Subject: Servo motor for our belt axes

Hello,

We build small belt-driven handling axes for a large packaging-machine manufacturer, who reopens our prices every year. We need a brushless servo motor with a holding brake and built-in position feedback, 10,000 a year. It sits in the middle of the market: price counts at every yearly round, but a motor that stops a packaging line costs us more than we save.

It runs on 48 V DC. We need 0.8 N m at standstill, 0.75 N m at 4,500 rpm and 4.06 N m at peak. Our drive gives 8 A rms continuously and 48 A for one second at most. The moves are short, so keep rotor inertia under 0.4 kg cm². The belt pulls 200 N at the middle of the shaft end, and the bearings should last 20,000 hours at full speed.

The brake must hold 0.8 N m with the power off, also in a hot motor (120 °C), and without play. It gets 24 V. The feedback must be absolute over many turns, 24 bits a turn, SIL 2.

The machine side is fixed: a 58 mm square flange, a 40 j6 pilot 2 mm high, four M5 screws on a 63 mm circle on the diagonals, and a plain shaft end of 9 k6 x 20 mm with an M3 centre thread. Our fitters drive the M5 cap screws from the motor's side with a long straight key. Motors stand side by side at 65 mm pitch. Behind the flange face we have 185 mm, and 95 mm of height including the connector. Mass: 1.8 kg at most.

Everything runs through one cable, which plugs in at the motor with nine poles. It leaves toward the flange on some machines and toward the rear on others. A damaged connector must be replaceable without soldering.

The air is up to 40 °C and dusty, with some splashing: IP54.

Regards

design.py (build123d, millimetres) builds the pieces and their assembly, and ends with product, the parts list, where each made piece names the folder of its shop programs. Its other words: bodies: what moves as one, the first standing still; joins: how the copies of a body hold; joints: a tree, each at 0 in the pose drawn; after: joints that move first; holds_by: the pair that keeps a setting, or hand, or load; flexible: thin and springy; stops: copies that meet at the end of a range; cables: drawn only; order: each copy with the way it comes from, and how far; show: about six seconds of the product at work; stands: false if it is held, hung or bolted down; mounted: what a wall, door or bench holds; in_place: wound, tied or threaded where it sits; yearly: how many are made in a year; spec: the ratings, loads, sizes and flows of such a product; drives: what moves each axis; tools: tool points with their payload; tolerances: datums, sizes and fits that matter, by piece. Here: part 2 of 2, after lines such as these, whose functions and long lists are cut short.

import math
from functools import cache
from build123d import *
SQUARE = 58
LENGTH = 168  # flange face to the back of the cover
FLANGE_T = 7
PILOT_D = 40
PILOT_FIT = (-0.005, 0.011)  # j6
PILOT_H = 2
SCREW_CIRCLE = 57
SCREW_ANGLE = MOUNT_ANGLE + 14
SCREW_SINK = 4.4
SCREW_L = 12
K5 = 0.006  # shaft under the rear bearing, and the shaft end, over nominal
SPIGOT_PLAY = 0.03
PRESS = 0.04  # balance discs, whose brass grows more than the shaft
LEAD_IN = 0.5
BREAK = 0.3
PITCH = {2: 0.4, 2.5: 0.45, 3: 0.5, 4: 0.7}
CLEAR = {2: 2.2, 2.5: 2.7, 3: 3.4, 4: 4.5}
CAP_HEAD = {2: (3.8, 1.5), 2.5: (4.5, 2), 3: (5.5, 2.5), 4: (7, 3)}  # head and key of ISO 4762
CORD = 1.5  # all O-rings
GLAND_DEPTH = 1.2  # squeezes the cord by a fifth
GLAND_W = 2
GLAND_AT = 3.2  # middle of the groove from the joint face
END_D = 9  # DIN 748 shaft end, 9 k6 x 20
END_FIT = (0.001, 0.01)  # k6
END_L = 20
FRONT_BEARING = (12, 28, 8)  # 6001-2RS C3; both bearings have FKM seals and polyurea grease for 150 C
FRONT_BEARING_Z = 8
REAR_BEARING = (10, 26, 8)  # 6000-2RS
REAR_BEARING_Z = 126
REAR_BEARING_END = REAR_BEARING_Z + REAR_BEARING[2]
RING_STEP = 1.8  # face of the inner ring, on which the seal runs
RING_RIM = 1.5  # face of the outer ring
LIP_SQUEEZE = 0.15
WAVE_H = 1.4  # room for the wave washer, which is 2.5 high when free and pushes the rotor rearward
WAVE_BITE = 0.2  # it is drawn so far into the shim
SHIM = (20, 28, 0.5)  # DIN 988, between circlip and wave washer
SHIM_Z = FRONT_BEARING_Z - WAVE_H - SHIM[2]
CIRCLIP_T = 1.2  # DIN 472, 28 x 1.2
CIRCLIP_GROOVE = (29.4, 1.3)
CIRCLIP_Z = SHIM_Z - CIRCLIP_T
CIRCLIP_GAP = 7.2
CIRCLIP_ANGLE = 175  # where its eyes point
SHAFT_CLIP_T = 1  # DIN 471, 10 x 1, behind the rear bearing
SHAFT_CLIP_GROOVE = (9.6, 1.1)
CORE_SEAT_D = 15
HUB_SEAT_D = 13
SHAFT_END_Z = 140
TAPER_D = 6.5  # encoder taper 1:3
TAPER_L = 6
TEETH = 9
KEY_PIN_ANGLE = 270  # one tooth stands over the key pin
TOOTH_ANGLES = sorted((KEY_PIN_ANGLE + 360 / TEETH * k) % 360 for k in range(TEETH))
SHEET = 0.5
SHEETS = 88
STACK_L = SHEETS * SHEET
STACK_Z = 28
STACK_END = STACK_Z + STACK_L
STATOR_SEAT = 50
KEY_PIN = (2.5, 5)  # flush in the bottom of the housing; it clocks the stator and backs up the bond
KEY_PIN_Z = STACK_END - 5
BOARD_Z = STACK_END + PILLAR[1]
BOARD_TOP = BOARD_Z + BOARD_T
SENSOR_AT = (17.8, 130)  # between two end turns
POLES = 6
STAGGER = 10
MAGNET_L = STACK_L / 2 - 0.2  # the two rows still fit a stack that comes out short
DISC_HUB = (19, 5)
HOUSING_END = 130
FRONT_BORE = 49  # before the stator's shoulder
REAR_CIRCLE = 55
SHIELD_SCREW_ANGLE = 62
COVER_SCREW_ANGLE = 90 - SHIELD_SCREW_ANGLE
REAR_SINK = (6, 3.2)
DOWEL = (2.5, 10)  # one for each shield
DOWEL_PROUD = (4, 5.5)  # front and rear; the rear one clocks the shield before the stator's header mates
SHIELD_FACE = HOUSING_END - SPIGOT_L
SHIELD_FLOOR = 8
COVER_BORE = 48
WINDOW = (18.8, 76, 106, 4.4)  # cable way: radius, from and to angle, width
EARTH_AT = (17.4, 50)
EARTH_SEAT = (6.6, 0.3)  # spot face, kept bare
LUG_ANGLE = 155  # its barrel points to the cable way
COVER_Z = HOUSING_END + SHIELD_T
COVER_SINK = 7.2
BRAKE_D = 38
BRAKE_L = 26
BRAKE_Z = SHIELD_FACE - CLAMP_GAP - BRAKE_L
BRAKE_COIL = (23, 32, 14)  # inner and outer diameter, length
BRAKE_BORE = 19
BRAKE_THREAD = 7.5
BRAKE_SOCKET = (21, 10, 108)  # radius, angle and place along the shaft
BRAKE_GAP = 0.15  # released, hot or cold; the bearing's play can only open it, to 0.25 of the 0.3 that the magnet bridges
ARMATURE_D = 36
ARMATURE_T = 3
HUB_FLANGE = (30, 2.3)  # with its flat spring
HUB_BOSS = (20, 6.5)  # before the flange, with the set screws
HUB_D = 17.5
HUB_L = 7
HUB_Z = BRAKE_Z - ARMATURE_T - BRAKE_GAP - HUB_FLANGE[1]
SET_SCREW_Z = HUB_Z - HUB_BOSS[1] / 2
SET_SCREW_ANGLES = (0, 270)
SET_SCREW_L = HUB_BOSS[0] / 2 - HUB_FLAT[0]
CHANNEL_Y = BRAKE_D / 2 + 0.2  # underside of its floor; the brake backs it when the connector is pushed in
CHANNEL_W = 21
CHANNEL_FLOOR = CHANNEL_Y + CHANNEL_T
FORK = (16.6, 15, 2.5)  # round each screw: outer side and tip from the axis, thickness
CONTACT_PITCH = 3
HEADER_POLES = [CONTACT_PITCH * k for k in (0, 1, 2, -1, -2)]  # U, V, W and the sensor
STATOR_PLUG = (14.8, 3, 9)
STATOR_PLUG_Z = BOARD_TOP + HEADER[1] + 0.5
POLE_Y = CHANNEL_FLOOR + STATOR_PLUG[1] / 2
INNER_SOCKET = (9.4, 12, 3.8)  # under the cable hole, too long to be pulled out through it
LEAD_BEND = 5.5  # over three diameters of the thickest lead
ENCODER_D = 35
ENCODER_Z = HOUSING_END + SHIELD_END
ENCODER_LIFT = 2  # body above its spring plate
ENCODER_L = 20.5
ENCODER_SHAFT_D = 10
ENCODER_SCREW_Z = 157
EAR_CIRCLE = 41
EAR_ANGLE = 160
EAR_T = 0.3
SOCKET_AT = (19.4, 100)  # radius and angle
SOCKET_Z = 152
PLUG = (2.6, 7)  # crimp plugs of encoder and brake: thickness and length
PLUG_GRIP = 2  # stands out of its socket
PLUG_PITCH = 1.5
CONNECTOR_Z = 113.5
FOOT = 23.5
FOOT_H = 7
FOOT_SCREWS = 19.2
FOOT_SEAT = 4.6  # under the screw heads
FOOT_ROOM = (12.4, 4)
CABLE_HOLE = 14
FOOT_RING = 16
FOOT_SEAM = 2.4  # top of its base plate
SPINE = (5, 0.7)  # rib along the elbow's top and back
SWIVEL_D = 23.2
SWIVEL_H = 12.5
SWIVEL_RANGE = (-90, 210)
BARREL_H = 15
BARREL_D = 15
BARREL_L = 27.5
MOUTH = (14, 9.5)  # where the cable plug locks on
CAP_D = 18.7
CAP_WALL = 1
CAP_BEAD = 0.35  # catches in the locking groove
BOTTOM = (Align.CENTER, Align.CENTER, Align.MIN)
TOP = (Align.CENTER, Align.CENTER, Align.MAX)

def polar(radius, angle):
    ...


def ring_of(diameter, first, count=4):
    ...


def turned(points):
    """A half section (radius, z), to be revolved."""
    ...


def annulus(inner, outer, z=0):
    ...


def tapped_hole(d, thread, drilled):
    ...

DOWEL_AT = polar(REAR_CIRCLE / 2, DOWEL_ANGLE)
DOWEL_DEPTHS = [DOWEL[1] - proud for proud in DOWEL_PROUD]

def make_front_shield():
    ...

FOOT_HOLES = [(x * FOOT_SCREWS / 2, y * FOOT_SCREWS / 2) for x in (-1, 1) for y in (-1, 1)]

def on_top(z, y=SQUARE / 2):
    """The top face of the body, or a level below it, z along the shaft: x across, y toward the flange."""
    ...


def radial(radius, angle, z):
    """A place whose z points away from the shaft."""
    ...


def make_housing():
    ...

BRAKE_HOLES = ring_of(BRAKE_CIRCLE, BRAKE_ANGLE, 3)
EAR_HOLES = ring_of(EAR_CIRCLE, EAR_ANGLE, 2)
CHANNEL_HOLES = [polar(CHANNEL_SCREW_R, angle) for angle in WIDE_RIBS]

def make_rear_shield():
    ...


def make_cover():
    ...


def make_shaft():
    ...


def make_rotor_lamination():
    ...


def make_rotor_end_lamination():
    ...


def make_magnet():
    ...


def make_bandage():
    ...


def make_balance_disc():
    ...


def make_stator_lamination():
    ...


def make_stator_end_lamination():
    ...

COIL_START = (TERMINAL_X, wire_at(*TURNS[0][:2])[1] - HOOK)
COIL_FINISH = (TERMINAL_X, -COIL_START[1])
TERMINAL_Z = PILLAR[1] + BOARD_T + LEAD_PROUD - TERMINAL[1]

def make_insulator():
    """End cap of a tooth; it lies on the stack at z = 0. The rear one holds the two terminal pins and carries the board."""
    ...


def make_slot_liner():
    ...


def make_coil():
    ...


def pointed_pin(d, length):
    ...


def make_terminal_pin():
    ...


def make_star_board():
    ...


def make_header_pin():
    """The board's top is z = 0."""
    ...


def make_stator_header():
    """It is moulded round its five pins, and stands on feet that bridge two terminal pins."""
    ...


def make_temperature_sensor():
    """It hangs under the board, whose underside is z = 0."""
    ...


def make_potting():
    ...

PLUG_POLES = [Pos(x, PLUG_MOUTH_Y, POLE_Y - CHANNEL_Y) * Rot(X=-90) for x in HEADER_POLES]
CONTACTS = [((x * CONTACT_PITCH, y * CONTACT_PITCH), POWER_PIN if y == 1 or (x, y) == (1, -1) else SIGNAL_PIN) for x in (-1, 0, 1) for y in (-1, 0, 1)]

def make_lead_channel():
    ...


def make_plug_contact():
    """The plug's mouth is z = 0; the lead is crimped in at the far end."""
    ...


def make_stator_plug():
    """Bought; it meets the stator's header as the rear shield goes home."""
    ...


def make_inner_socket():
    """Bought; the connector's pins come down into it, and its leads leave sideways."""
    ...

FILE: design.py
# ---------------------------------------------------------------- Bearings, rings and screws, bought
def make_inner_ring(size):
    bore, _, width = (v / 2 for v in size)
    land, step = bore + 2.55, bore + RING_STEP
    with BuildPart() as ring:
        revolve(turned([(bore + BREAK, 0), (step, 0), (step, 1), (land, 1), (land, 2 * width - 1), (step, 2 * width - 1), (step, 2 * width),
                        (bore + BREAK, 2 * width), (bore, 2 * width - BREAK), (bore, BREAK)]), Axis.Z)
    return ring.part


def make_outer_ring(size):
    bore, outside, width = size[0] / 2, size[1] / 2, size[2]
    land, step = bore + 2.6, outside - RING_RIM
    with BuildPart() as ring:
        revolve(turned([(outside - BREAK, 0), (outside, BREAK), (outside, width - BREAK), (outside - BREAK, width), (step, width), (step, width - 0.9),
                        (land, width - 0.9), (land, 0.9), (step, 0.9), (step, 0)]), Axis.Z)
    return ring.part


def make_bearing_seal(size):
    """Drawn free: its lip is pressed back by the inner ring."""
    lip, rim = size[0] / 2 + RING_STEP - LIP_SQUEEZE, size[1] / 2 - RING_RIM
    with BuildPart() as seal:
        revolve(turned([(lip, 0.5), (lip + 1.8, 0.6), (lip + 2.3, 0.3), (rim, 0.3), (rim, 0.9), (lip, 0.9)]), Axis.Z)
    return seal.part


def make_circlip():
    """Drawn sprung into its groove, with its eyes toward +x."""
    outer, back, lug, eye = CIRCLIP_GROOVE[0] / 2, 2.9, 4.8, 2
    reach = outer - lug / 2 - 0.1
    turn = math.degrees(math.asin((CIRCLIP_GAP / 2 + eye) / reach))
    with BuildPart() as ring:
        with BuildSketch() as flat:
            Circle(outer + back)
            with Locations((0.2 * back, 0)):
                Circle(outer - 0.8 * back, mode=Mode.SUBTRACT)  # the ring thins toward its lugs
            for side in (-1, 1):
                with Locations(Rot(Z=side * turn) * Pos(outer, -side * eye / 2)):
                    Rectangle(2 * lug, 3 * eye)
            Circle(outer, mode=Mode.INTERSECT)
            Rectangle(2 * outer, CIRCLIP_GAP, align=(Align.MIN, Align.CENTER), mode=Mode.SUBTRACT)
            fillet(flat.vertices(), 0.4)
            with Locations(polar(reach, turn), polar(reach, -turn)):
                Circle(eye / 2, mode=Mode.SUBTRACT)
        extrude(amount=CIRCLIP_T)
    return ring.part


def make_shaft_circlip():
    """Drawn sprung into its groove, with its eyes toward -y."""
    inner, back, lug, eye, gap = SHAFT_CLIP_GROOVE[0] / 2, 1.8, 3.3, 1.5, 2.4
    across = gap / 2 + eye
    with BuildPart() as ring:
        with BuildSketch() as flat:
            with Locations((0, 0.2 * back)):
                Circle(inner + 0.8 * back)  # the ring thins toward its lugs
            with Locations((-across, -0.6 * inner), (across, -0.6 * inner)):
                Rectangle(2 * eye, inner + lug, align=(Align.CENTER, Align.MAX))
            Circle(inner + lug, mode=Mode.INTERSECT)
            Circle(inner, mode=Mode.SUBTRACT)
            Rectangle(gap, inner + 2 * lug, align=(Align.CENTER, Align.MAX), mode=Mode.SUBTRACT)
            fillet(flat.vertices(), 0.25)
            down = math.sqrt((inner + lug - eye) ** 2 - across**2)
            with Locations((-across, -down), (across, -down)):
                Circle(eye / 2, mode=Mode.SUBTRACT)
        extrude(amount=SHAFT_CLIP_T)
    return ring.part


def make_wave_washer():
    """Three waves."""
    inner, outer, sheet = 23, 27.6, 0.3
    rise = (WAVE_H + WAVE_BITE - sheet) / 2
    rims = [Edge.make_spline([(*polar(d / 2, a), rise + rise * math.cos(math.radians(3 * a))) for a in range(0, 360, 10)], periodic=True) for d in (inner, outer)]
    with BuildPart() as washer:
        extrude(Face.make_surface_from_curves(*rims), amount=sheet, dir=(0, 0, 1))
    return washer.part


def make_o_ring(bore):
    with BuildPart() as ring:
        Torus((bore + CORD) / 2, CORD / 2)
    return ring.part


def screw_blank(d, length):
    head, tip = CAP_HEAD[d][0] / 2, 0.12 * d
    return turned([(0, -length), (d / 2 - tip, -length), (d / 2, tip - length), (d / 2, 0), (head, 0), (head, 0.9 * d), (head - 0.09 * d, d), (0, d)])


def make_cap_screw(d, length):
    with BuildPart() as screw:
        revolve(screw_blank(d, length), Axis.Z)
        with BuildSketch(Plane.XY.offset(d)):
            RegularPolygon(CAP_HEAD[d][1] / 2, 6, major_radius=False)
        extrude(amount=-0.55 * d, mode=Mode.SUBTRACT)
    return screw.part


def make_flange_screw():
    """ISO 14579 M4, with a T20 socket."""
    with BuildPart() as screw:
        revolve(screw_blank(4, SCREW_L), Axis.Z)
        with BuildSketch(Plane.XY.offset(4)) as socket:
            Circle(3.95 / 2)
            with PolarLocations(2.15, 6):
                Circle(0.73, mode=Mode.SUBTRACT)
            fillet(socket.vertices(), 0.25)
        extrude(amount=-1.8, mode=Mode.SUBTRACT)
    return screw.part


def make_set_screw():
    """ISO 4026 M3."""
    with BuildPart() as screw:
        Cylinder(3 / 2, SET_SCREW_L, align=TOP)
        chamfer(screw.edges().sort_by(Axis.Z)[0], 0.36)
        with BuildSketch():
            RegularPolygon(1.5 / 2, 6, major_radius=False)
        extrude(amount=-1.6, mode=Mode.SUBTRACT)
    return screw.part


def make_dowel(d, length):
    with BuildPart() as pin:
        Cylinder(d / 2, length, align=BOTTOM)
        chamfer(pin.edges().filter_by(GeomType.CIRCLE), d / 10)
    return pin.part


def make_shim():
    with BuildPart() as shim:
        extrude(annulus(*SHIM[:2]), SHIM[2])
    return shim.part


LOCK_WASHER = (3.1, 5.6, 1)  # DIN 7980, M3


def make_lock_washer():
    """Drawn pressed flat; 2 high when free."""
    with BuildPart() as washer:
        with BuildSketch():
            add(annulus(*LOCK_WASHER[:2]))
            Rectangle(LOCK_WASHER[1], BREAK, align=(Align.MIN, Align.CENTER), mode=Mode.SUBTRACT)
        extrude(amount=LOCK_WASHER[2])
    return washer.part


TOOTHED_WASHER = (3.2, 6, 0.4)  # DIN 6798 A, M3


def make_toothed_washer():
    """Drawn pressed flat; its teeth bite into the shield and the lug."""
    with BuildPart() as washer:
        with BuildSketch():
            add(annulus(*TOOTHED_WASHER[:2]))
            with PolarLocations(TOOTHED_WASHER[1] / 2, 9):
                Rectangle(1.4, BREAK, mode=Mode.SUBTRACT)
        extrude(amount=TOOTHED_WASHER[2])
    return washer.part


LUG_T, LUG_BARREL = 0.6, (3, 4.5, 8.5)  # crimp barrel: diameter, from and to


def make_earth_lug():
    d, start, end = LUG_BARREL
    with BuildPart() as lug:
        with BuildSketch():
            Circle(3)
            Rectangle(end, d - 1, align=(Align.MIN, Align.CENTER))
            Circle(3.2 / 2, mode=Mode.SUBTRACT)
        extrude(amount=LUG_T)
        with BuildSketch(Plane((start, 0, d / 2 + 0.1), x_dir=(0, 1, 0), z_dir=(1, 0, 0))):
            Circle(d / 2)
            Circle(d / 2 - LUG_T, mode=Mode.SUBTRACT)
        extrude(amount=end - start)
    return lug.part


def plug_width(poles):
    return poles * PLUG_PITCH + 1


def make_crimp_plug(poles):
    """Its leads enter at z = 0."""
    with BuildPart() as plug:
        Box(PLUG[0], plug_width(poles), PLUG[1], align=BOTTOM)
        with Locations((PLUG[0] / 2, 0)):
            Box(0.8, 1.5, PLUG[1], align=BOTTOM)  # key
        with GridLocations(0, PLUG_PITCH, 1, poles):
            Cylinder(0.6, 1, align=BOTTOM, mode=Mode.SUBTRACT)
    return plug.part


def crimp_socket(poles):
    """Its mouth is z = 0; its -x side is fast to the unit."""
    with BuildPart() as socket:
        with Locations((-0.7, 0)):
            Box(PLUG[0] + 3, plug_width(poles) + 1.6, PLUG[1], align=BOTTOM)
        Box(PLUG[0], plug_width(poles), PLUG[1] - PLUG_GRIP, align=BOTTOM, mode=Mode.SUBTRACT)
        with Locations((PLUG[0] / 2, 0)):
            Box(0.8, 1.5, PLUG[1] - PLUG_GRIP, align=BOTTOM, mode=Mode.SUBTRACT)  # key
    return socket.part


# ---------------------------------------------------------------- Brake, bought
BRAKE_MOUTH = Rot(Z=BRAKE_SOCKET[1]) * Pos(BRAKE_SOCKET[0], PLUG[1] / 2, BRAKE_SOCKET[2]) * Rot(X=90)


def make_brake_body():
    """Inner and outer pole with the permanent magnet between them; the pole faces are z = 0."""
    rim, bore, pilot, end = BRAKE_D / 2, BRAKE_BORE / 2, (REAR_BEARING[1] - SPIGOT_PLAY) / 2, REAR_BEARING_Z - BRAKE_Z
    nose = rim - ARMATURE_D / 2
    with BuildPart() as body:
        revolve(turned([(bore, 0), (rim - nose, 0), (rim, nose), (rim, BRAKE_L - BREAK), (rim - BREAK, BRAKE_L), (pilot, BRAKE_L),
                        (pilot, end - BREAK), (pilot - BREAK, end), (bore, end)]), Axis.Z)
        extrude(annulus(*BRAKE_COIL[:2]), BRAKE_COIL[2] + 1, mode=Mode.SUBTRACT)
        with Locations((0, 0, BRAKE_L)):
            with Locations(*BRAKE_HOLES):
                add(tapped_hole(3, BRAKE_THREAD, BRAKE_THREAD + 1.5), mode=Mode.SUBTRACT)
        with Locations(Pos(Z=-BRAKE_Z) * BRAKE_MOUTH):
            add(crimp_socket(2))
    return body.part


def make_brake_coil():
    with BuildPart() as coil:
        extrude(annulus(*BRAKE_COIL[:2], 1), BRAKE_COIL[2])
    return coil.part


def make_brake_armature():
    with BuildPart() as armature:
        extrude(annulus(HUB_D + 0.1, ARMATURE_D), ARMATURE_T)
        chamfer(armature.edges().filter_by(GeomType.CIRCLE).group_by(SortBy.RADIUS)[-1], BREAK)
    return armature.part


def make_brake_hub():
    bore, flange, boss, front = HUB_SEAT_D / 2, HUB_FLANGE[0] / 2, HUB_BOSS[0] / 2, -HUB_BOSS[1]
    with BuildPart() as hub:
        revolve(turned([(bore + BREAK, front), (boss - BREAK, front), (boss, front + BREAK), (boss, 0), (flange - BREAK, 0), (flange, BREAK), (flange, HUB_FLANGE[1]),
                        (HUB_D / 2, HUB_FLANGE[1]), (HUB_D / 2, HUB_L - BREAK), (HUB_D / 2 - BREAK, HUB_L), (bore, HUB_L), (bore, front + BREAK)]), Axis.Z)
        with Locations(*[radial(0, angle, SET_SCREW_Z - HUB_Z) for angle in SET_SCREW_ANGLES]):
            Cylinder(3 / 2, flange, align=BOTTOM, mode=Mode.SUBTRACT)  # M3
    return hub.part


# ---------------------------------------------------------------- Encoder, bought; z = 0 is the face that carries it
def make_encoder_body():
    rim, end = ENCODER_D / 2, ENCODER_LIFT + ENCODER_L
    with BuildPart() as body:
        revolve(turned([(ENCODER_SHAFT_D / 2 + 0.05, ENCODER_LIFT), (rim, ENCODER_LIFT), (rim, ENCODER_LIFT + 5), (rim - BREAK, ENCODER_LIFT + 5),
                        (rim - BREAK, end - 1), (rim - BREAK - 1, end), (ENCODER_SHAFT_D / 2 + 0.05, end)]), Axis.Z)
        with PolarLocations(11, 2, EAR_ANGLE + 90):
            with Locations((0, 0, EAR_T)):
                Cylinder(1.5, ENCODER_LIFT, align=BOTTOM)  # the spring plate is riveted on here
        with Locations(Rot(Z=SOCKET_AT[1]) * Pos(SOCKET_AT[0], 0, SOCKET_Z - ENCODER_Z)):
            add(crimp_socket(4))
    return body.part


def make_encoder_spring():
    """Holds the body from turning and lets it follow the shaft."""
    with BuildPart() as plate:
        with BuildSketch():
            SlotCenterToCenter(EAR_CIRCLE, 5, rotation=EAR_ANGLE)
            Circle(13)
            Circle(9, mode=Mode.SUBTRACT)
            with Locations(*EAR_HOLES):
                Circle(CLEAR[2.5] / 2, mode=Mode.SUBTRACT)
        extrude(amount=EAR_T)
    return plate.part


def make_encoder_shaft():
    mouth, seat, end = SHAFT_END_Z - ENCODER_Z, ENCODER_SCREW_Z - ENCODER_Z, ENCODER_LIFT + ENCODER_L - 1
    tip = TAPER_L - 0.6
    with BuildPart() as shaft:
        revolve(turned([(1.6, mouth - tip), (TAPER_D / 2 - tip / 6, mouth - tip), (TAPER_D / 2, mouth), (TAPER_D / 2, mouth + 1), (ENCODER_SHAFT_D / 2, mouth + 1),
                        (ENCODER_SHAFT_D / 2, end), (3.1, end), (3.1, seat), (1.6, seat)]), Axis.Z)
    return shaft.part


# ---------------------------------------------------------------- Connector, bought; z = 0 is the top of the housing, its mouth looks along +y
STOP_R, STOP_D = 9, 2  # the pin that ends the swivel


def make_connector_foot():
    with BuildPart() as foot:
        with BuildSketch():
            RectangleRounded(FOOT, FOOT, 2)
        extrude(amount=FOOT_H)
        chamfer(foot.edges().group_by(Axis.Z)[-1], BREAK)
        with BuildSketch(Plane.XY.offset(FOOT_SEAT)):
            with GridLocations(FOOT_SCREWS + 4, FOOT_SCREWS + 4, 2, 2):
                RectangleRounded(8.4, 8.4, 2.2)
        extrude(amount=FOOT_H, mode=Mode.SUBTRACT)
        with BuildSketch(Plane.XY.offset(FOOT_SEAM)):
            Rectangle(FOOT + 1, FOOT + 1)
            RectangleRounded(FOOT - 2 * BREAK, FOOT - 2 * BREAK, 2 - BREAK, mode=Mode.SUBTRACT)
        extrude(amount=0.4, mode=Mode.SUBTRACT)
        with Locations(*FOOT_HOLES):
            Cylinder(CLEAR[2] / 2, FOOT_H, align=BOTTOM, mode=Mode.SUBTRACT)
        Cylinder(CABLE_HOLE / 2 - 0.1, 1, align=TOP)  # pilot
        with Locations((0, 0, FOOT_ROOM[1])):
            Cylinder(FOOT_ROOM[0] / 2, FOOT_H, align=TOP, mode=Mode.SUBTRACT)
        extrude(annulus(FOOT_RING - 0.5, FOOT_RING - 0.5 + 2 * GLAND_W), GLAND_DEPTH, mode=Mode.SUBTRACT)
        with Locations((0, 0, FOOT_H)):
            Cylinder(BARREL_D / 2 - 1, 4, align=BOTTOM)  # the elbow turns on this
            with Locations((0, -STOP_R)):
                Cylinder(STOP_D / 2, 1.5, align=BOTTOM)
    return foot.part


def make_connector_contacts():
    """The foot's insulator reaches down through the cable hole, and its nine pins into the inner socket."""
    under = CHANNEL_FLOOR + INNER_SOCKET[2] + 0.2 - SQUARE / 2
    with BuildPart() as contacts:
        with Locations((0, 0, under)):
            Cylinder(FOOT_ROOM[0] / 2, FOOT_ROOM[1] - under, align=BOTTOM)
        chamfer(contacts.edges().sort_by(Axis.Z)[0], LEAD_IN)
        for xy, pin in CONTACTS:
            with Locations((*xy, under)):
                add(pointed_pin(pin, INNER_SOCKET[2] - BREAK), rotation=(180, 0, 0))
    return contacts.part


def along_barrel(y):
    return Plane((0, y, BARREL_H), x_dir=(1, 0, 0), z_dir=(0, 1, 0))


def make_connector_elbow():
    with BuildPart() as elbow:
        with Locations((0, 0, FOOT_H)):
            Cylinder(SWIVEL_D / 2, SWIVEL_H - FOOT_H, align=BOTTOM)
        fillet(elbow.edges().sort_by(Axis.Z)[-1], 2)
        with BuildSketch(along_barrel(-BARREL_D / 2)):
            Circle(BARREL_D / 2)
        extrude(amount=BARREL_D / 2 + BARREL_L - MOUTH[1])
        with BuildSketch(Plane.YZ):  # the sloping back
            Polygon((-BARREL_D / 2, SWIVEL_H + 2.5), (0, BARREL_H + BARREL_D / 2), (0, 30), (-BARREL_D / 2, 30), align=None)
        extrude(amount=BARREL_D, both=True, mode=Mode.SUBTRACT)
        with BuildSketch(Plane.YZ):
            back, top, nose = -BARREL_D / 2 - SPINE[1], BARREL_H + BARREL_D / 2 + SPINE[1], BARREL_L - MOUTH[1] - 1
            Polygon((back, SWIVEL_H - 1), (nose, SWIVEL_H - 1), (nose, top - 2), (nose - 3, top), (-BREAK, top), (back, SWIVEL_H + 2.5 + BREAK), align=None)
        extrude(amount=SPINE[0] / 2, both=True)
        with BuildSketch(along_barrel(BARREL_L - MOUTH[1])):
            Circle(MOUTH[0] / 2)
        extrude(amount=MOUTH[1])
        with BuildSketch(along_barrel(BARREL_L - 6)):  # locking groove
            Circle(MOUTH[0])
            Circle(MOUTH[0] / 2 - 0.5, mode=Mode.SUBTRACT)
        extrude(amount=2, mode=Mode.SUBTRACT)
        with BuildSketch(along_barrel(BARREL_L)):
            Circle(MOUTH[0] / 2 - 1.2)
        extrude(amount=-MOUTH[1] - 5, mode=Mode.SUBTRACT)
        with Locations((0, 0, FOOT_H)):
            Cylinder(BARREL_D / 2 - 0.95, 4.1, align=BOTTOM, mode=Mode.SUBTRACT)
        with BuildSketch(Plane.XY.offset(FOOT_H)):
            SlotArc(CenterArc((0, 0), STOP_R, -90 - SWIVEL_RANGE[1], SWIVEL_RANGE[1] - SWIVEL_RANGE[0], mode=Mode.PRIVATE), STOP_D + 0.05)
        extrude(amount=1.6, mode=Mode.SUBTRACT)
    return elbow.part


def make_connector_insert():
    """Four power pins and five signal pins."""
    with BuildPart() as insert:
        with BuildSketch(along_barrel(BARREL_L - MOUTH[1] - 5)):
            Circle(MOUTH[0] / 2 - 1.2)
        extrude(amount=7)
        with BuildSketch(along_barrel(BARREL_L - MOUTH[1] + 2)):
            with PolarLocations(3.6, 4, 22.5, 180):
                Circle(0.5)
            with PolarLocations(3.6, 4, 210, 160):
                Circle(0.35)
            Circle(0.35)
        extrude(amount=6)
    return insert.part


def make_dust_cap():
    with BuildPart() as cap:
        with BuildSketch(along_barrel(BARREL_L + CAP_WALL)):
            Circle(CAP_D / 2)
        extrude(amount=-2 * CAP_WALL)
        fillet(cap.edges().filter_by(GeomType.CIRCLE), CAP_WALL / 2)
        with BuildSketch(along_barrel(BARREL_L)):
            Circle(MOUTH[0] / 2 + CAP_WALL)
        extrude(amount=1 - MOUTH[1])
        with BuildSketch(along_barrel(BARREL_L)):
            Circle(MOUTH[0] / 2 + 0.05)
        extrude(amount=-MOUTH[1], mode=Mode.SUBTRACT)
        with BuildSketch(Plane.XY.offset(BARREL_H)):  # ramped both ways
            rim, middle = MOUTH[0] / 2 + 0.05, BARREL_L - 5
            Polygon((rim, middle - 0.9), (rim, middle + 0.9), (MOUTH[0] / 2 - CAP_BEAD, middle + 0.2), (MOUTH[0] / 2 - CAP_BEAD, middle - 0.2), align=None)
        revolve(axis=Axis((0, 0, BARREL_H), (0, 1, 0)))
    return cap.part


# ---------------------------------------------------------------- Assembly: the motor lies on its side, shaft toward -y
MOTOR = Plane((0, 0, SQUARE / 2), x_dir=(-1, 0, 0), z_dir=(0, 1, 0)).location
OVER = Rot(X=180)
CONNECTOR = MOTOR * on_top(CONNECTOR_Z).location
CHANNEL = MOTOR * on_top(SHIELD_FACE, CHANNEL_Y).location
EARTH_PLACE = Pos(*polar(*EARTH_AT), HOUSING_END + SHIELD_FLOOR - EARTH_SEAT[1]) * Rot(Z=LUG_ANGLE)
LUG_PLACE = EARTH_PLACE * Pos(Z=TOOTHED_WASHER[2])
ENCODER_PLUG = Rot(Z=SOCKET_AT[1]) * Pos(SOCKET_AT[0], 0, SOCKET_Z - PLUG_GRIP)
BRAKE_PLUG = BRAKE_MOUTH * Pos(Z=-PLUG_GRIP)
MAGNET_PLACES = [(STACK_Z + row * (STACK_L - MAGNET_L), 360 / POLES * k + STAGGER * (0.5 - row)) for row in (0, 1) for k in range(POLES)]
NORTH_PLACES, SOUTH_PLACES = MAGNET_PLACES[::2], MAGNET_PLACES[1::2]
ROTOR_SHEETS = SHEETS // 2  # in each of its two packs


def at(z, xy=(0, 0), angle=0):
    return MOTOR * Pos(*xy, z) * Rot(Z=angle)


if __name__ == "__main__":
    stator_lamination, stator_end = make_stator_lamination(), make_stator_end_lamination()
    rotor_lamination, rotor_end = make_rotor_lamination(), make_rotor_end_lamination()
    insulator, liner, coil, terminal_pin = make_insulator(), make_slot_liner(), make_coil(), make_terminal_pin()
    magnet, disc, dowel, set_screw = make_magnet(), make_balance_disc(), make_dowel(*DOWEL), make_set_screw()
    front_seal, rear_seal = make_bearing_seal(FRONT_BEARING), make_bearing_seal(REAR_BEARING)
    flange_screw, shield_screw, cover_screw = make_flange_screw(), make_cap_screw(3, 10), make_cap_screw(3, 30)
    brake_screw, ear_screw, small_screw = make_cap_screw(3, 20), make_cap_screw(2.5, 6), make_cap_screw(2, 8)
    rotor_packs = (at(STACK_Z), at(STACK_END) * OVER)
    assembly = Compound(children=[
        at(0) * make_front_shield(),  # Front shield-1
        at(FLANGE_T) * make_housing(),  # Housing-1
        at(HOUSING_END) * make_rear_shield(),  # Rear shield-1
        at(COVER_Z) * make_cover(),  # Rear cover-1
        *[at(STACK_Z + k * SHEET, angle=a) * stator_lamination for a in TOOTH_ANGLES for k in range(SHEETS - 1)],  # Stator lamination
        *[at(STACK_END - SHEET, angle=a) * stator_end for a in TOOTH_ANGLES],  # Stator end lamination
        *[place * insulator for a in TOOTH_ANGLES for place in (at(STACK_Z, angle=a) * OVER, at(STACK_END, angle=a))],  # Tooth insulator
        *[at(STACK_Z + STACK_L / 2, angle=a) * side * liner for a in TOOTH_ANGLES for side in (Rot(), OVER)],  # Slot liner
        *[at(STACK_END + TERMINAL_Z, angle=a) * Pos(*xy) * terminal_pin for a in TOOTH_ANGLES for xy in (COIL_START, COIL_FINISH)],  # Terminal pin
        *[at(STACK_Z, angle=a) * coil for a in TOOTH_ANGLES],  # Coil
        at(BOARD_Z) * make_star_board(),  # Star board-1
        at(BOARD_TOP) * make_stator_header(),  # Stator header-1
        *[at(BOARD_TOP, (x, 0)) * make_header_pin() for x in HEADER_POLES],  # Header pin
        at(BOARD_Z, polar(*SENSOR_AT), SENSOR_AT[1]) * make_temperature_sensor(),  # Temperature sensor-1
        at(STACK_Z) * make_potting(),  # Potting-1
        CHANNEL * make_lead_channel(),  # Lead channel-1
        CHANNEL * make_stator_plug(),  # Stator plug-1
        *[CHANNEL * pole * make_plug_contact() for pole in PLUG_POLES],  # Plug contact
        CHANNEL * make_inner_socket(),  # Inner socket-1
        at(0) * make_shaft(),  # Shaft-1
        *[pack * Pos(Z=k * SHEET) * rotor_lamination for pack in rotor_packs for k in range(ROTOR_SHEETS - 1)],  # Rotor lamination
        *[pack * Pos(Z=STACK_L / 2 - SHEET) * rotor_end for pack in rotor_packs],  # Rotor end lamination
        *[at(z, angle=a) * magnet for z, a in NORTH_PLACES],  # Magnet
        *[at(z, angle=a) * magnet for z, a in SOUTH_PLACES],  # South magnet
        at(STACK_Z) * make_bandage(),  # Bandage-1
        *[place * disc for place in (at(STACK_Z) * OVER, at(STACK_END))],  # Balance disc
        at(FRONT_BEARING_Z) * make_inner_ring(FRONT_BEARING),  # Front bearing inner ring-1
        at(FRONT_BEARING_Z) * make_outer_ring(FRONT_BEARING),  # Front bearing outer ring-1
        *[place * front_seal for place in (at(FRONT_BEARING_Z), at(FRONT_BEARING_Z + FRONT_BEARING[2]) * OVER)],  # Front bearing seal
        at(FRONT_BEARING_Z - WAVE_H - WAVE_BITE) * make_wave_washer(),  # Wave washer-1
        at(SHIM_Z) * make_shim(),  # Bearing shim-1
        at(CIRCLIP_Z, angle=CIRCLIP_ANGLE) * make_circlip(),  # Circlip-1
        at(REAR_BEARING_Z) * make_inner_ring(REAR_BEARING),  # Rear bearing inner ring-1
        at(REAR_BEARING_Z) * make_outer_ring(REAR_BEARING),  # Rear bearing outer ring-1
        *[place * rear_seal for place in (at(REAR_BEARING_Z), at(REAR_BEARING_END) * OVER)],  # Rear bearing seal
        at(REAR_BEARING_END) * make_shaft_circlip(),  # Shaft circlip-1
        at(BRAKE_Z) * make_brake_body(),  # Brake body-1
        at(BRAKE_Z) * make_brake_coil(),  # Brake coil-1
        at(BRAKE_Z - ARMATURE_T) * make_brake_armature(),  # Brake armature-1
        at(HUB_Z) * make_brake_hub(),  # Brake hub-1
        *[MOTOR * radial(HUB_BOSS[0] / 2, a, SET_SCREW_Z) * set_screw for a in SET_SCREW_ANGLES],  # Hub set screw
        MOTOR * BRAKE_PLUG * make_crimp_plug(2),  # Brake plug-1
        at(ENCODER_Z) * make_encoder_body(),  # Encoder body-1
        at(ENCODER_Z) * make_encoder_spring(),  # Encoder spring plate-1
        at(ENCODER_Z) * make_encoder_shaft(),  # Encoder shaft-1
        MOTOR * ENCODER_PLUG * make_crimp_plug(4),  # Encoder plug-1
        CONNECTOR * make_connector_foot(),  # Connector foot-1
        CONNECTOR * make_connector_contacts(),  # Connector contacts-1
        CONNECTOR * make_connector_elbow(),  # Connector elbow-1
        CONNECTOR * make_connector_insert(),  # Connector insert-1
        CONNECTOR * make_dust_cap(),  # Dust cap-1
        at(FLANGE_T + GLAND_AT) * make_o_ring(FRONT_BORE - 2 * CORD),  # Front O-ring-1
        at(HOUSING_END - GLAND_AT) * make_o_ring(STATOR_SEAT - 2 * CORD),  # Rear O-ring-1
        at(COVER_Z + GLAND_AT) * make_o_ring(COVER_BORE - 2 * CORD),  # Cover O-ring-1
        CONNECTOR * Pos(Z=GLAND_DEPTH / 2) * make_o_ring(FOOT_RING),  # Connector O-ring-1
        *[at(SCREW_SINK, xy) * OVER * flange_screw for xy in ring_of(SCREW_CIRCLE, SCREW_ANGLE)],  # Flange screw
        *[at(COVER_Z - REAR_SINK[1], xy) * shield_screw for xy in ring_of(REAR_CIRCLE, SHIELD_SCREW_ANGLE)],  # Shield screw

        *[at(LENGTH - COVER_SINK, xy) * cover_screw for xy in ring_of(REAR_CIRCLE, COVER_SCREW_ANGLE)],  # Cover screw
        *[at(HOUSING_END + SHIELD_FLOOR, xy) * brake_screw for xy in BRAKE_HOLES],  # Brake screw
        *[at(SHIELD_FACE - FORK[2], xy) * OVER * small_screw for xy in CHANNEL_HOLES],  # Channel screw
        *[at(ENCODER_Z + EAR_T, xy) * ear_screw for xy in EAR_HOLES],  # Spring plate screw
        at(ENCODER_SCREW_Z) * make_cap_screw(3, 30),  # Encoder screw-1
        *[CONNECTOR * Pos(*xy, FOOT_SEAT) * small_screw for xy in FOOT_HOLES],  # Connector screw
        MOTOR * EARTH_PLACE * make_toothed_washer(),  # Toothed washer-1
        MOTOR * LUG_PLACE * make_earth_lug(),  # Earth lug-1
        MOTOR * LUG_PLACE * Pos(Z=LUG_T) * make_lock_washer(),  # Earth washer-1
        MOTOR * LUG_PLACE * Pos(Z=LUG_T + LOCK_WASHER[2]) * make_cap_screw(3, 8),  # Earth screw-1
        *[at(z, DOWEL_AT) * dowel for z in (FLANGE_T - DOWEL_PROUD[0], HOUSING_END - DOWEL_DEPTHS[1])],  # Dowel
        MOTOR * radial(SQUARE / 2 - KEY_PIN[1], KEY_PIN_ANGLE, KEY_PIN_Z) * make_dowel(*KEY_PIN),  # Key pin-1
    ])


def world(x, y, z):
    return [round(-x, 2), round(z, 2), round(y + SQUARE / 2, 2)]


def heading(x, y, z=0):
    return [round(-x, 3), round(z, 3), round(y, 3)]


def lead(d, finish, *points):
    """A wire on the frame through points (x, y, z, way), in the motor's coordinates."""
    return {"d": d, "finish": finish, "through": [["frame", world(*p[:3]), heading(*p[3])] for p in points]}


def copies(name, count, first=1):
    return [f"{name}-{k}" for k in range(first, first + count)]


def put(names, way, travel):
    return {"put": [names] if isinstance(names, str) else names, "from": way, "travel": travel}


def pack(name, sheets, way):
    """It is stacked and locked in the stamping die, end sheet first, and leaves it as one part."""
    return {"group": name, "steps": [{"put": sheets[-1:]}, *[put(sheet, way, 3) for sheet in sheets[-2::-1]]]}


def bought(name, material, finish, grams, **more):
    return {"bought": name, "material": material, "finish": finish, "grams": grams, **more}


def thread(d, start, end, male=False):
    return {"male": male, "d": d, "pitch": PITCH[d], "from": list(start), "to": list(end)}


FRONT, REAR, ABOVE, BELOW = [0, -1, 0], [0, 1, 0], [0, 0, 1], [0, 0, -1]
BACK, ACROSS = (0, 0, 1), (1, 0, 0)
PLUG_BACK = STATOR_PLUG_Z + STATOR_PLUG[2]
SOCKET_SIDE, SOCKET_FRONT, SOCKET_BACK = INNER_SOCKET[0] / 2, CONNECTOR_Z - INNER_SOCKET[1] / 2, CONNECTOR_Z + INNER_SOCKET[1] / 2
LEAD_Y = CHANNEL_FLOOR + 0.9
WINDOW_WAYS = [(*polar(WINDOW[0], WINDOW[2] + 3.5 * (k - 2)), REAR_BEARING_END, BACK) for k in range(4)]
ENCODER_POLES = [(*(ENCODER_PLUG * Pos(0, (k - 1.5) * PLUG_PITCH, 1)).position, BACK) for k in range(4)]
BRAKE_WAY = tuple(BRAKE_PLUG.z_axis.direction)
LUG_MOUTH = LUG_PLACE * Pos(LUG_BARREL[2], 0, LUG_BARREL[0] / 2 + 0.1)
LUG_RISE = LUG_MOUTH * Pos(LEAD_BEND, 0, -LEAD_BEND)
LUG_WAY = tuple(-LUG_MOUTH.x_axis.direction)

STACKS = [[*copies("Stator lamination", SHEETS - 1, 1 + k * (SHEETS - 1)), f"Stator end lamination-{k + 1}"] for k in range(TEETH)]
CORES = [[*copies("Rotor lamination", ROTOR_SHEETS - 1, 1 + k * (ROTOR_SHEETS - 1)), f"Rotor end lamination-{k + 1}"] for k in range(2)]
CAPS, LINERS, TERMINALS = ([copies(name, 2, 1 + 2 * k) for k in range(TEETH)] for name in ("Tooth insulator", "Slot liner", "Terminal pin"))
MAGNETS = [name for pair in zip(copies("Magnet", POLES), copies("South magnet", POLES)) for name in pair]
HEADER_PINS, PLUG_CONTACTS = copies("Header pin", len(HEADER_POLES)), copies("Plug contact", len(HEADER_POLES))
SET_SCREWS = copies("Hub set screw", len(SET_SCREW_ANGLES))

BRAKE = "permanent-magnet holding brake 0.8 N m at 120 C, 24 V 10 W, 38 x 38, bore 13, set-screw hub"
ENCODER = "absolute multi-turn encoder 24 bit, SIL 2, single-cable, 7 to 12 V, 35 mm, taper 1:3"
RECEPTACLE = "angled swivel connector, 9 poles (4 x 14 A, 5 x 3.6 A), IP65"
STATOR_HEADER = "pin header, 5 poles, 3 pitch, 14 A, to 150 C"
CRIMP_SOCKET = "blind-mate crimp socket, 5 poles, 3 pitch, 14 A, to 150 C, with pegs"
MAGNET = "arc magnet NdFeB N42SH, R12 x R14.6 x 21.8, magnetised radially"
PAINT = "#2a2c2e paint"

product = {
    "name": "Servo motor, 58 mm flange, 48 V, 0.8 N m, with holding brake and multi-turn encoder",
    "yearly": 10000,
    "pieces": {
        "Front shield": {"folder": "front_shield", "material": "aluminium A380", "finish": "aluminium"},
        "Housing": {"folder": "housing", "material": "aluminium 6063-T6", "finish": PAINT},
        "Rear shield": {"folder": "rear_shield", "material": "aluminium A380", "finish": PAINT},
        "Rear cover": {"folder": "rear_cover", "material": "aluminium A380", "finish": PAINT},
        "Shaft": {"folder": "shaft", "material": "steel C45", "finish": "bright steel"},
        "Stator lamination": {"folder": "stator_lamination", "material": "electrical steel M400-50A", "finish": "steel"},
        "Stator end lamination": {"folder": "stator_end_lamination", "material": "electrical steel M400-50A", "finish": "steel"},
        "Rotor lamination": {"folder": "rotor_lamination", "material": "electrical steel M400-50A", "finish": "steel"},
        "Rotor end lamination": {"folder": "rotor_end_lamination", "material": "electrical steel M400-50A", "finish": "steel"},
        "Tooth insulator": {"folder": "tooth_insulator", "material": "PPS-GF40", "finish": "black plastic"},
        "Slot liner": {"folder": "slot_liner", "material": "PPSU", "finish": "#d9b25f plastic"},
        "Coil": {"folder": "coil", "material": "copper", "finish": "copper", "flexible": True},  # enamelled wire to IEC 60317-13, grade 2, class 200
        "Lead channel": {"folder": "lead_channel", "material": "PPS-GF40", "finish": "black plastic"},
        "Star board": {"folder": "star_board", "material": "FR4", "finish": "green"},
        "Balance disc": {"folder": "balance_disc", "material": "brass C360", "finish": "brass"},
        "Magnet": bought(f"{MAGNET}, north outside", "neodymium", "nickel", 4.8),
        "South magnet": bought(f"{MAGNET}, south outside", "neodymium", "nickel", 4.8),
        "Bandage": bought("glass fibre banding tape with epoxy, class F, 0.2 thick", "glass fibre", "#d8cf9a plastic", 1.5),
        "Potting": bought("epoxy potting resin, heat conducting, class F", "epoxy resin", "#6b4a2a plastic", 29),
        "Temperature sensor": bought("silicon PTC temperature sensor, 1 kohm, to 200 C", "epoxy", "black plastic", 0.1),
        "Terminal pin": bought("coil terminal pin 1 x 9, pointed, with a knurled shank", "copper, tinned", "tin", 0.06),
        "Stator header": bought(STATOR_HEADER, "PPS-GF40", "black plastic", 0.4),
        "Header pin": bought(STATOR_HEADER, "brass", "gold", 0.09),
        "Stator plug": bought(CRIMP_SOCKET, "PPS-GF40", "#d8cfb8 plastic", 0.45),
        "Plug contact": bought(CRIMP_SOCKET, "phosphor bronze", "gold", 0.15),
        "Inner socket": bought("crimp socket for the swivel connector, 9 poles (4 x 14 A, 5 x 3.6 A), with pegs", "PPS-GF40, bronze contacts", "#d8cfb8 plastic", 1.2),
        "Front bearing inner ring": {"bought": "BEARING 6001"},
        "Front bearing outer ring": {"bought": "BEARING 6001"},
        "Front bearing seal": bought("contact seal, supplied in the 6001-2RS", "rubber FKM", "black rubber", 0.5),
        "Rear bearing inner ring": {"bought": "BEARING 6000"},
        "Rear bearing outer ring": {"bought": "BEARING 6000"},
        "Rear bearing seal": bought("contact seal, supplied in the 6000-2RS", "rubber FKM", "black rubber", 0.4),
        "Circlip": bought("bore circlip DIN 472 28 x 1.2, groove 29.4 x 1.3", "spring steel", "blackened spring steel", 1.8, flexible=True),
        "Shaft circlip": bought("shaft circlip DIN 471 10 x 1, groove 9.6 x 1.1", "spring steel", "blackened spring steel", 0.4, flexible=True),
        "Wave washer": bought("wave spring washer for bearing 6001, 27.6 x 23 x 0.3, 2.5 free, 40 N at 1.4", "spring steel", "bright steel", 0.43, flexible=True),
        "Bearing shim": bought("shim ring 20 x 28 x 0.5, steel, DIN 988", "steel strip, cold rolled", "dark grey steel", 1.2),
        "Brake body": bought(BRAKE, "mild steel S235", "zinc steel", 130, threads=[thread(3, (*xy, BRAKE_L), (*xy, BRAKE_L - BRAKE_THREAD)) for xy in BRAKE_HOLES]),
        "Brake coil": bought(BRAKE, "copper, potted", "copper", 34),
        "Brake armature": bought(BRAKE, "mild steel S235", "nitrided grey steel", 18),
        "Brake hub": bought(BRAKE, "steel C45", "blackened steel", 23,
                            threads=[thread(3, *[(*polar(d / 2, a), SET_SCREW_Z - HUB_Z) for d in (HUB_BOSS[0], HUB_SEAT_D)]) for a in SET_SCREW_ANGLES]),
        "Brake plug": bought("crimp plug, 2 poles, 1.5 pitch, keyed, to 130 C", "PBT-GF30", "white plastic", 0.1),
        "Encoder body": bought(ENCODER, "aluminium", "#1f5fa8 plastic", 42),
        "Encoder spring plate": bought(ENCODER, "stainless spring steel 301", "stainless steel", 0.9),
        "Encoder shaft": bought(ENCODER, "stainless steel 303", "stainless steel", 12),
        "Encoder plug": bought("crimp plug, 4 poles, 1.5 pitch, keyed, to 130 C", "PBT-GF30", "white plastic", 0.2),
        "Connector foot": bought(RECEPTACLE, "zinc", "black paint", 20),
        "Connector contacts": bought(RECEPTACLE, "brass, in a PBT insulator", "gold", 2),
        "Connector elbow": bought(RECEPTACLE, "zinc", "black paint", 19),
        "Connector insert": bought(RECEPTACLE, "PBT-GF30", "orange plastic", 3),
        "Dust cap": bought("push-on protective cap, 14 mm", "LDPE", "black plastic", 0.7),
        "Front O-ring": {"bought": "ORING 46x1.5", "material": "rubber FKM"},
        "Rear O-ring": {"bought": "ORING 47x1.5", "material": "rubber FKM"},
        "Cover O-ring": {"bought": "ORING 45x1.5", "material": "rubber FKM"},
        "Connector O-ring": {"bought": "ORING 16x1.5", "material": "rubber FKM"},
        "Flange screw": bought("ISO 14579 M4x12 hexalobular socket cap screw, 8.8", "bolt steel 23MnB4", "zinc steel", 2.2,
                               threads=[thread(4, (0, 0, 0), (0, 0, -SCREW_L), True)]),
        "Shield screw": {"bought": "ISO4762 M3x10"},
        "Cover screw": {"bought": "ISO4762 M3x30"},
        "Brake screw": {"bought": "ISO4762 M3x20"},
        "Hub set screw": {"bought": "ISO4026 M3x4"},
        "Channel screw": {"bought": "ISO4762 M2x8"},
        "Spring plate screw": {"bought": "ISO4762 M2.5x6"},
        "Encoder screw": {"bought": "ISO4762 M3x30"},
        "Connector screw": {"bought": "ISO4762 M2x8"},
        "Earth screw": {"bought": "ISO4762 M3x8"},
        "Earth washer": bought("spring lock washer M3, DIN 7980, square section, 3.1 x 5.6 x 1", "spring steel", "zinc steel", 0.1),
        "Toothed washer": bought("serrated lock washer M3, DIN 6798 A, 3.2 x 6 x 0.4", "spring steel", "zinc steel", 0.06),
        "Earth lug": bought("bare crimp ring terminal 1 mm2, M3", "copper, tinned", "tin", 0.3),
        "Dowel": {"bought": "ISO2338 2.5x10"},
        "Key pin": {"bought": "ISO2338 2.5x5"},
    },
    "tolerances": {
        "Front shield": {"features": [{"at": [PILOT_D / 2, 0, -PILOT_H / 2], "size": list(PILOT_FIT)}]},
        "Shaft": {"features": [{"at": [(END_D + K5) / 2, 0, -END_L / 2], "size": [round(limit - K5, 3) for limit in END_FIT]}]},
        "Balance disc": {"features": [{"at": [(CORE_SEAT_D - PRESS) / 2, 0, DISC_HUB[1] / 2], "size": "JS7"}]},
    },
    "bodies": {
        "frame": ["Housing-1"],
        "rotor": ["Shaft-1", *CORES[0], *CORES[1], *MAGNETS, "Bandage-1", *copies("Balance disc", 2), "Front bearing inner ring-1", "Rear bearing inner ring-1",
                  "Shaft circlip-1", "Brake hub-1", *SET_SCREWS, "Encoder shaft-1", "Encoder screw-1"],
        "armature": ["Brake armature-1"],
        "elbow": ["Connector elbow-1", "Connector insert-1", "Dust cap-1"],
    },
    "joins": [
        *[[a, b, "press"] for stack in (*STACKS, *CORES) for a, b in zip(stack, stack[1:])],
        *[[a[SHEETS // 2], b[SHEETS // 2], "weld"] for a, b in zip(STACKS, STACKS[1:] + STACKS[:1])],  # each laser seam runs along the whole stack
        *[[stack[0], "Housing-1", "glue"] for stack in STACKS],  # the whole rim is bonded
        *[[stack[0], "Potting-1", "glue"] for stack in STACKS],
        *[[cap, "Potting-1", "glue"] for pair in CAPS for cap in pair],
        *[[liner_copy, "Potting-1", "glue"] for pair in LINERS for liner_copy in pair],
        *[[pin, other, how] for k in range(TEETH) for pin in TERMINALS[k]
          for other, how in ((CAPS[k][1], "press"), (f"Coil-{k + 1}", "solder"), ("Star board-1", "solder"))],
        *[[name, "Star board-1", "solder"] for name in ("Temperature sensor-1", *HEADER_PINS)],
        ["Star board-1", "Potting-1", "glue"],
        ["Potting-1", "Housing-1", "glue"],
        *[[name, "Lead channel-1", "glue"] for name in ("Stator plug-1", "Inner socket-1")],  # for handling: pegs and floor take the plugging force, and the housing shuts both in
        *[[core[0], "Shaft-1", "glue"] for core in CORES],  # the whole bore is bonded, and every sheet is keyed
        *[[name, f"Balance disc-{k // POLES + 1}", "glue"] for k, name in enumerate(MAGNETS)],  # each is glued to all the sheets under it, which take its torque
        *[[name, "Bandage-1", "glue"] for name in MAGNETS],
        *[[seal, f"{name} outer ring-1", "press"] for name in ("Front bearing", "Rear bearing") for seal in copies(f"{name} seal", 2)],  # snapped in by the bearing's maker
        *[[name, "Shaft-1", "press"] for name in (*copies("Balance disc", 2), "Front bearing inner ring-1", "Rear bearing inner ring-1")],
        *[[name, "Housing-1", "press"] for name in (*copies("Dowel", 2), "Key pin-1")],
        *[[f"{name} plug-1", f"{name} body-1", "press"] for name in ("Encoder", "Brake")],  # held by their own latches
        ["Dust cap-1", "Connector elbow-1", "snap"],
    ],
    "joints": [
        {"name": "shaft", "type": "hinge", "on": "frame", "moves": "rotor", "at": world(0, 0, 0), "axis": FRONT, "after": {"brake": BRAKE_GAP}},
        {"name": "brake", "type": "slide", "on": "rotor", "moves": "armature", "at": world(0, 0, BRAKE_Z), "axis": FRONT, "range": [0, BRAKE_GAP],
         "holds_by": ["Brake armature-1", "Brake body-1"]},  # the magnet holds it; with the coil on, the hub's flat spring draws it back
        {"name": "connector swivel", "type": "hinge", "on": "frame", "moves": "elbow", "at": world(0, SQUARE / 2 + FOOT_H, CONNECTOR_Z), "axis": ABOVE,
         "range": list(SWIVEL_RANGE), "holds_by": ["Connector elbow-1", "Connector foot-1"]},
    ],
    "stops": [
        {"joint": "brake", "at": 0, "between": ["Brake armature-1", "Brake body-1"]},
        {"joint": "brake", "at": BRAKE_GAP, "between": ["Brake armature-1", "Brake hub-1"]},
        *[{"joint": "connector swivel", "at": end, "between": ["Connector elbow-1", "Connector foot-1"]} for end in SWIVEL_RANGE],
    ],
    "drives": [{"joint": "shaft", "by": ["Coil-1", "Magnet-1"], "rated": 0.75, "peak": 4.06, "speed": 4500 * 6, "brake": True}],
    "tools": [{"on": "Shaft-1", "at": world(0, 0, -END_L / 2), "payload_kg": 20}],
    "stands": False, "mounted": ["Front shield-1"],  # bolted on by its flange in use
    # Rails, all from the outside drive through the one connector and the inner socket; the stop circuit brakes by the motor, then cuts the phases and drops the brake:
    #   U, V, W    24 to 48 V link, 8 A rms, 48 A for 1 s at most: drive's power stage, 1 mm2 leads, stator plug, header, star board, coils
    #              The drive's I2t limit holds the mean to 8 A, under the contacts' 14 A. A peak warms the leads by 12 K, the sensed winding by 46 K.
    #   brake      24 V, 0.4 A: drive's brake output with its varistor, red and blue pair, brake plug, brake coil
    #   feedback   7 to 12 V, 0.15 A, data on the same pair: drive's encoder input, white and violet pair, encoder plug
    #   sensor     1 mA from the encoder, which reports the winding's temperature: grey pair, stator plug, header, star board, PTC
    #   earth      1 mm2, to its own screw on a bare spot face in the rear shield, over a toothed washer
    # All leads have ETFE insulation for 155 C. They are one harness, crimped on the bench, that stays with the rear shield.
    "cables": [
        *[lead(1.7, colour, (x, POLE_Y, PLUG_BACK, BACK), (x - CONTACT_PITCH, LEAD_Y, SOCKET_FRONT, BACK))
          for x, colour in zip(HEADER_POLES, ("brown plastic", "black plastic", "grey plastic"))],
        *[lead(1.1, colour, (SOCKET_SIDE, LEAD_Y, CONNECTOR_Z + side * PLUG_PITCH / 2, ACROSS), (CHANNEL_W / 2 - 2, LEAD_Y, CONNECTOR_Z + side * PLUG_PITCH / 2, ACROSS),
               (*(BRAKE_PLUG * Pos(0, side * PLUG_PITCH / 2, 1)).position, BRAKE_WAY))
          for side, colour in ((1, "red plastic"), (-1, "blue plastic"))],
        *[lead(1, colour, (-k * CONTACT_PITCH, LEAD_Y, SOCKET_BACK, BACK), WINDOW_WAYS[k], ENCODER_POLES[k]) for k, colour in enumerate(("white plastic", "violet plastic"))],
        *[lead(1, "grey plastic", (x, POLE_Y, PLUG_BACK, BACK), *[(-SOCKET_SIDE - 0.6 - 1.1 * k, LEAD_Y, z, BACK) for z in (SOCKET_FRONT, SOCKET_BACK)],
               WINDOW_WAYS[k + 2], ENCODER_POLES[k + 2]) for k, x in enumerate(HEADER_POLES[3:])],
        lead(1.7, "#7fb52a plastic", (CONTACT_PITCH, LEAD_Y, SOCKET_BACK, BACK), (*LUG_RISE.position, BACK), (*LUG_MOUTH.position, LUG_WAY)),
    ],
    "order": [  # all screws but the earth screw go in with medium thread locker
        *[pack(f"tooth pack {k + 1}", stack, FRONT) for k, stack in enumerate(STACKS)],
        *[pack(f"rotor pack {k + 1}", core, way) for k, (core, way) in enumerate(zip(CORES, (FRONT, REAR)))],
        *[{"group": f"tooth {k + 1}", "steps": [
            {"put": [f"@tooth pack {k + 1}"]},
            put(LINERS[k], REAR, 50),
            put(CAPS[k][0], FRONT, 10),
            put(CAPS[k][1], REAR, 10),
            put(TERMINALS[k], REAR, 10),
            {"put": [f"Coil-{k + 1}"], "in_place": "wound"}]} for k in range(TEETH)],
        {"group": "board", "steps": [{"put": ["Star board-1"]}, put("Temperature sensor-1", FRONT, 10), put(["Stator header-1", *HEADER_PINS], REAR, 10)]},
        {"group": "stator", "steps": [
            {"put": ["@tooth 1"]},
            *[put(f"@tooth {k + 1}", REAR, 70) for k in range(1, TEETH)],  # closed on a mandrel and welded
            put("@board", REAR, 15)]},
        {"group": "rotor", "steps": [
            {"put": ["Shaft-1"]},
            put("Balance disc-1", REAR, 125),  # both discs go on warm
            put("@rotor pack 1", REAR, 120),
            put("@rotor pack 2", REAR, 100),
            put("Balance disc-2", REAR, 75),
            *[put(name, heading(*polar(1, a)), 10) for name, (_, a) in zip(MAGNETS, MAGNET_PLACES)],
            {"put": ["Bandage-1"], "in_place": "wound"}]},
        *[{"group": name, "steps": [{"put": [f"{name} inner ring-1", f"{name} outer ring-1"]}, put(f"{name} seal-1", FRONT, 5), put(f"{name} seal-2", REAR, 5)]}
          for name in ("Front bearing", "Rear bearing")],  # they come with their seals fitted
        {"group": "harness", "steps": [{"put": ["Lead channel-1"]}, put(["Stator plug-1", *PLUG_CONTACTS], ABOVE, 10), put("Inner socket-1", ABOVE, 10)]},
        {"group": "rear end", "steps": [
            {"put": ["Rear shield-1"]},
            put("Rear O-ring-1", FRONT, 15),
            put("Cover O-ring-1", REAR, 15),
            put("@harness", FRONT, 10),  # earth lug and encoder plug pass the window now, while both sides are open
            put(copies("Channel screw", 2), FRONT, 15),
            put("Toothed washer-1", REAR, 10),
            put("Earth lug-1", REAR, 10),
            put("Earth washer-1", REAR, 10),
            put("Earth screw-1", REAR, 15)]},
        {"group": "running gear", "steps": [
            {"put": ["@rotor"]},
            put("@Front bearing", FRONT, 40),  # both bearings are pressed on by their inner rings
            put(["Brake hub-1", "Brake armature-1"], REAR, 60),
            put(["Brake body-1", "Brake coil-1"], REAR, 50),
            put("@Rear bearing", REAR, 20),
            put("Shaft circlip-1", REAR, 10),
            put("@rear end", REAR, 60),
            put(copies("Brake screw", 3), REAR, 30),
            put("Brake plug-1", heading(*(-v for v in BRAKE_WAY)), PLUG[1] - PLUG_GRIP + 1),
            # with the brake released and the shaft pushed rearward, the hub is set against a feeler in the gap
            *[put(name, heading(*polar(1, a)), 10) for name, a in zip(SET_SCREWS, SET_SCREW_ANGLES)]]},
        {"group": "front end", "steps": [{"put": ["Front shield-1"]}, put("Front O-ring-1", REAR, 15)]},
        {"group": "connector", "steps": [
            {"put": ["Connector foot-1", "Connector contacts-1", "Connector elbow-1", "Connector insert-1"]},
            put("Connector O-ring-1", BELOW, 15)]},
        {"put": ["Housing-1"]},
        put("Dowel-1", FRONT, 10),
        put("Dowel-2", REAR, 10),
        put("Key pin-1", BELOW, 10),
        put("@stator", REAR, 120),  # cold, with epoxy on its rim, over the key pin up to the shoulder
        {"put": ["Potting-1"], "in_place": "poured"},
        put("@front end", FRONT, 15),
        put(copies("Flange screw", 4), FRONT, 25),
        put("@running gear", REAR, 160),  # a mandrel on the shaft end leads it through the stator; the stator plug meets the header at the last
        put(copies("Shield screw", 4), REAR, 25),
        put("Wave washer-1", FRONT, 35),
        put("Bearing shim-1", FRONT, 35),
        put("Circlip-1", FRONT, 35),
        put(["Encoder body-1", "Encoder spring plate-1", "Encoder shaft-1"], REAR, 20),
        put("Encoder screw-1", REAR, 45),
        put(copies("Spring plate screw", 2), REAR, 35),
        put("Encoder plug-1", FRONT, 6),
        put("@connector", ABOVE, 15),
        put(copies("Connector screw", 4), ABOVE, 30),
        put("Rear cover-1", REAR, 40),
        put(copies("Cover screw", 4), REAR, 45),
        put("Dust cap-1", FRONT, 15),
    ],
    "show": [
        {"move": {"brake": BRAKE_GAP}, "seconds": 0.3},
        {"move": {"shaft": 1080}, "seconds": 2},
        {"move": {"shaft": 900}, "seconds": 0.8},
        {"move": {"shaft": 1440}, "seconds": 1.2},
        {"move": {"brake": 0}, "seconds": 0.3},
        {"move": {"connector swivel": 180}, "seconds": 1.4},
    ],
    "spec": {"size": [SQUARE, LENGTH + END_L, SQUARE + BARREL_H + CAP_D / 2], "grams": 1630, "volts": 48, "watts": 353, "ip": 54,
             "mates": [["Front shield-1", "PCD 63"], ["Shaft-1", "M3"]],
             "loads": [{"on": "Shaft-1", "newtons": 200, "way": [0, 0, -1], "at": world(0, 0, -END_L / 2)}, {"joint": "shaft", "newton_metres": 4.06}]},
}
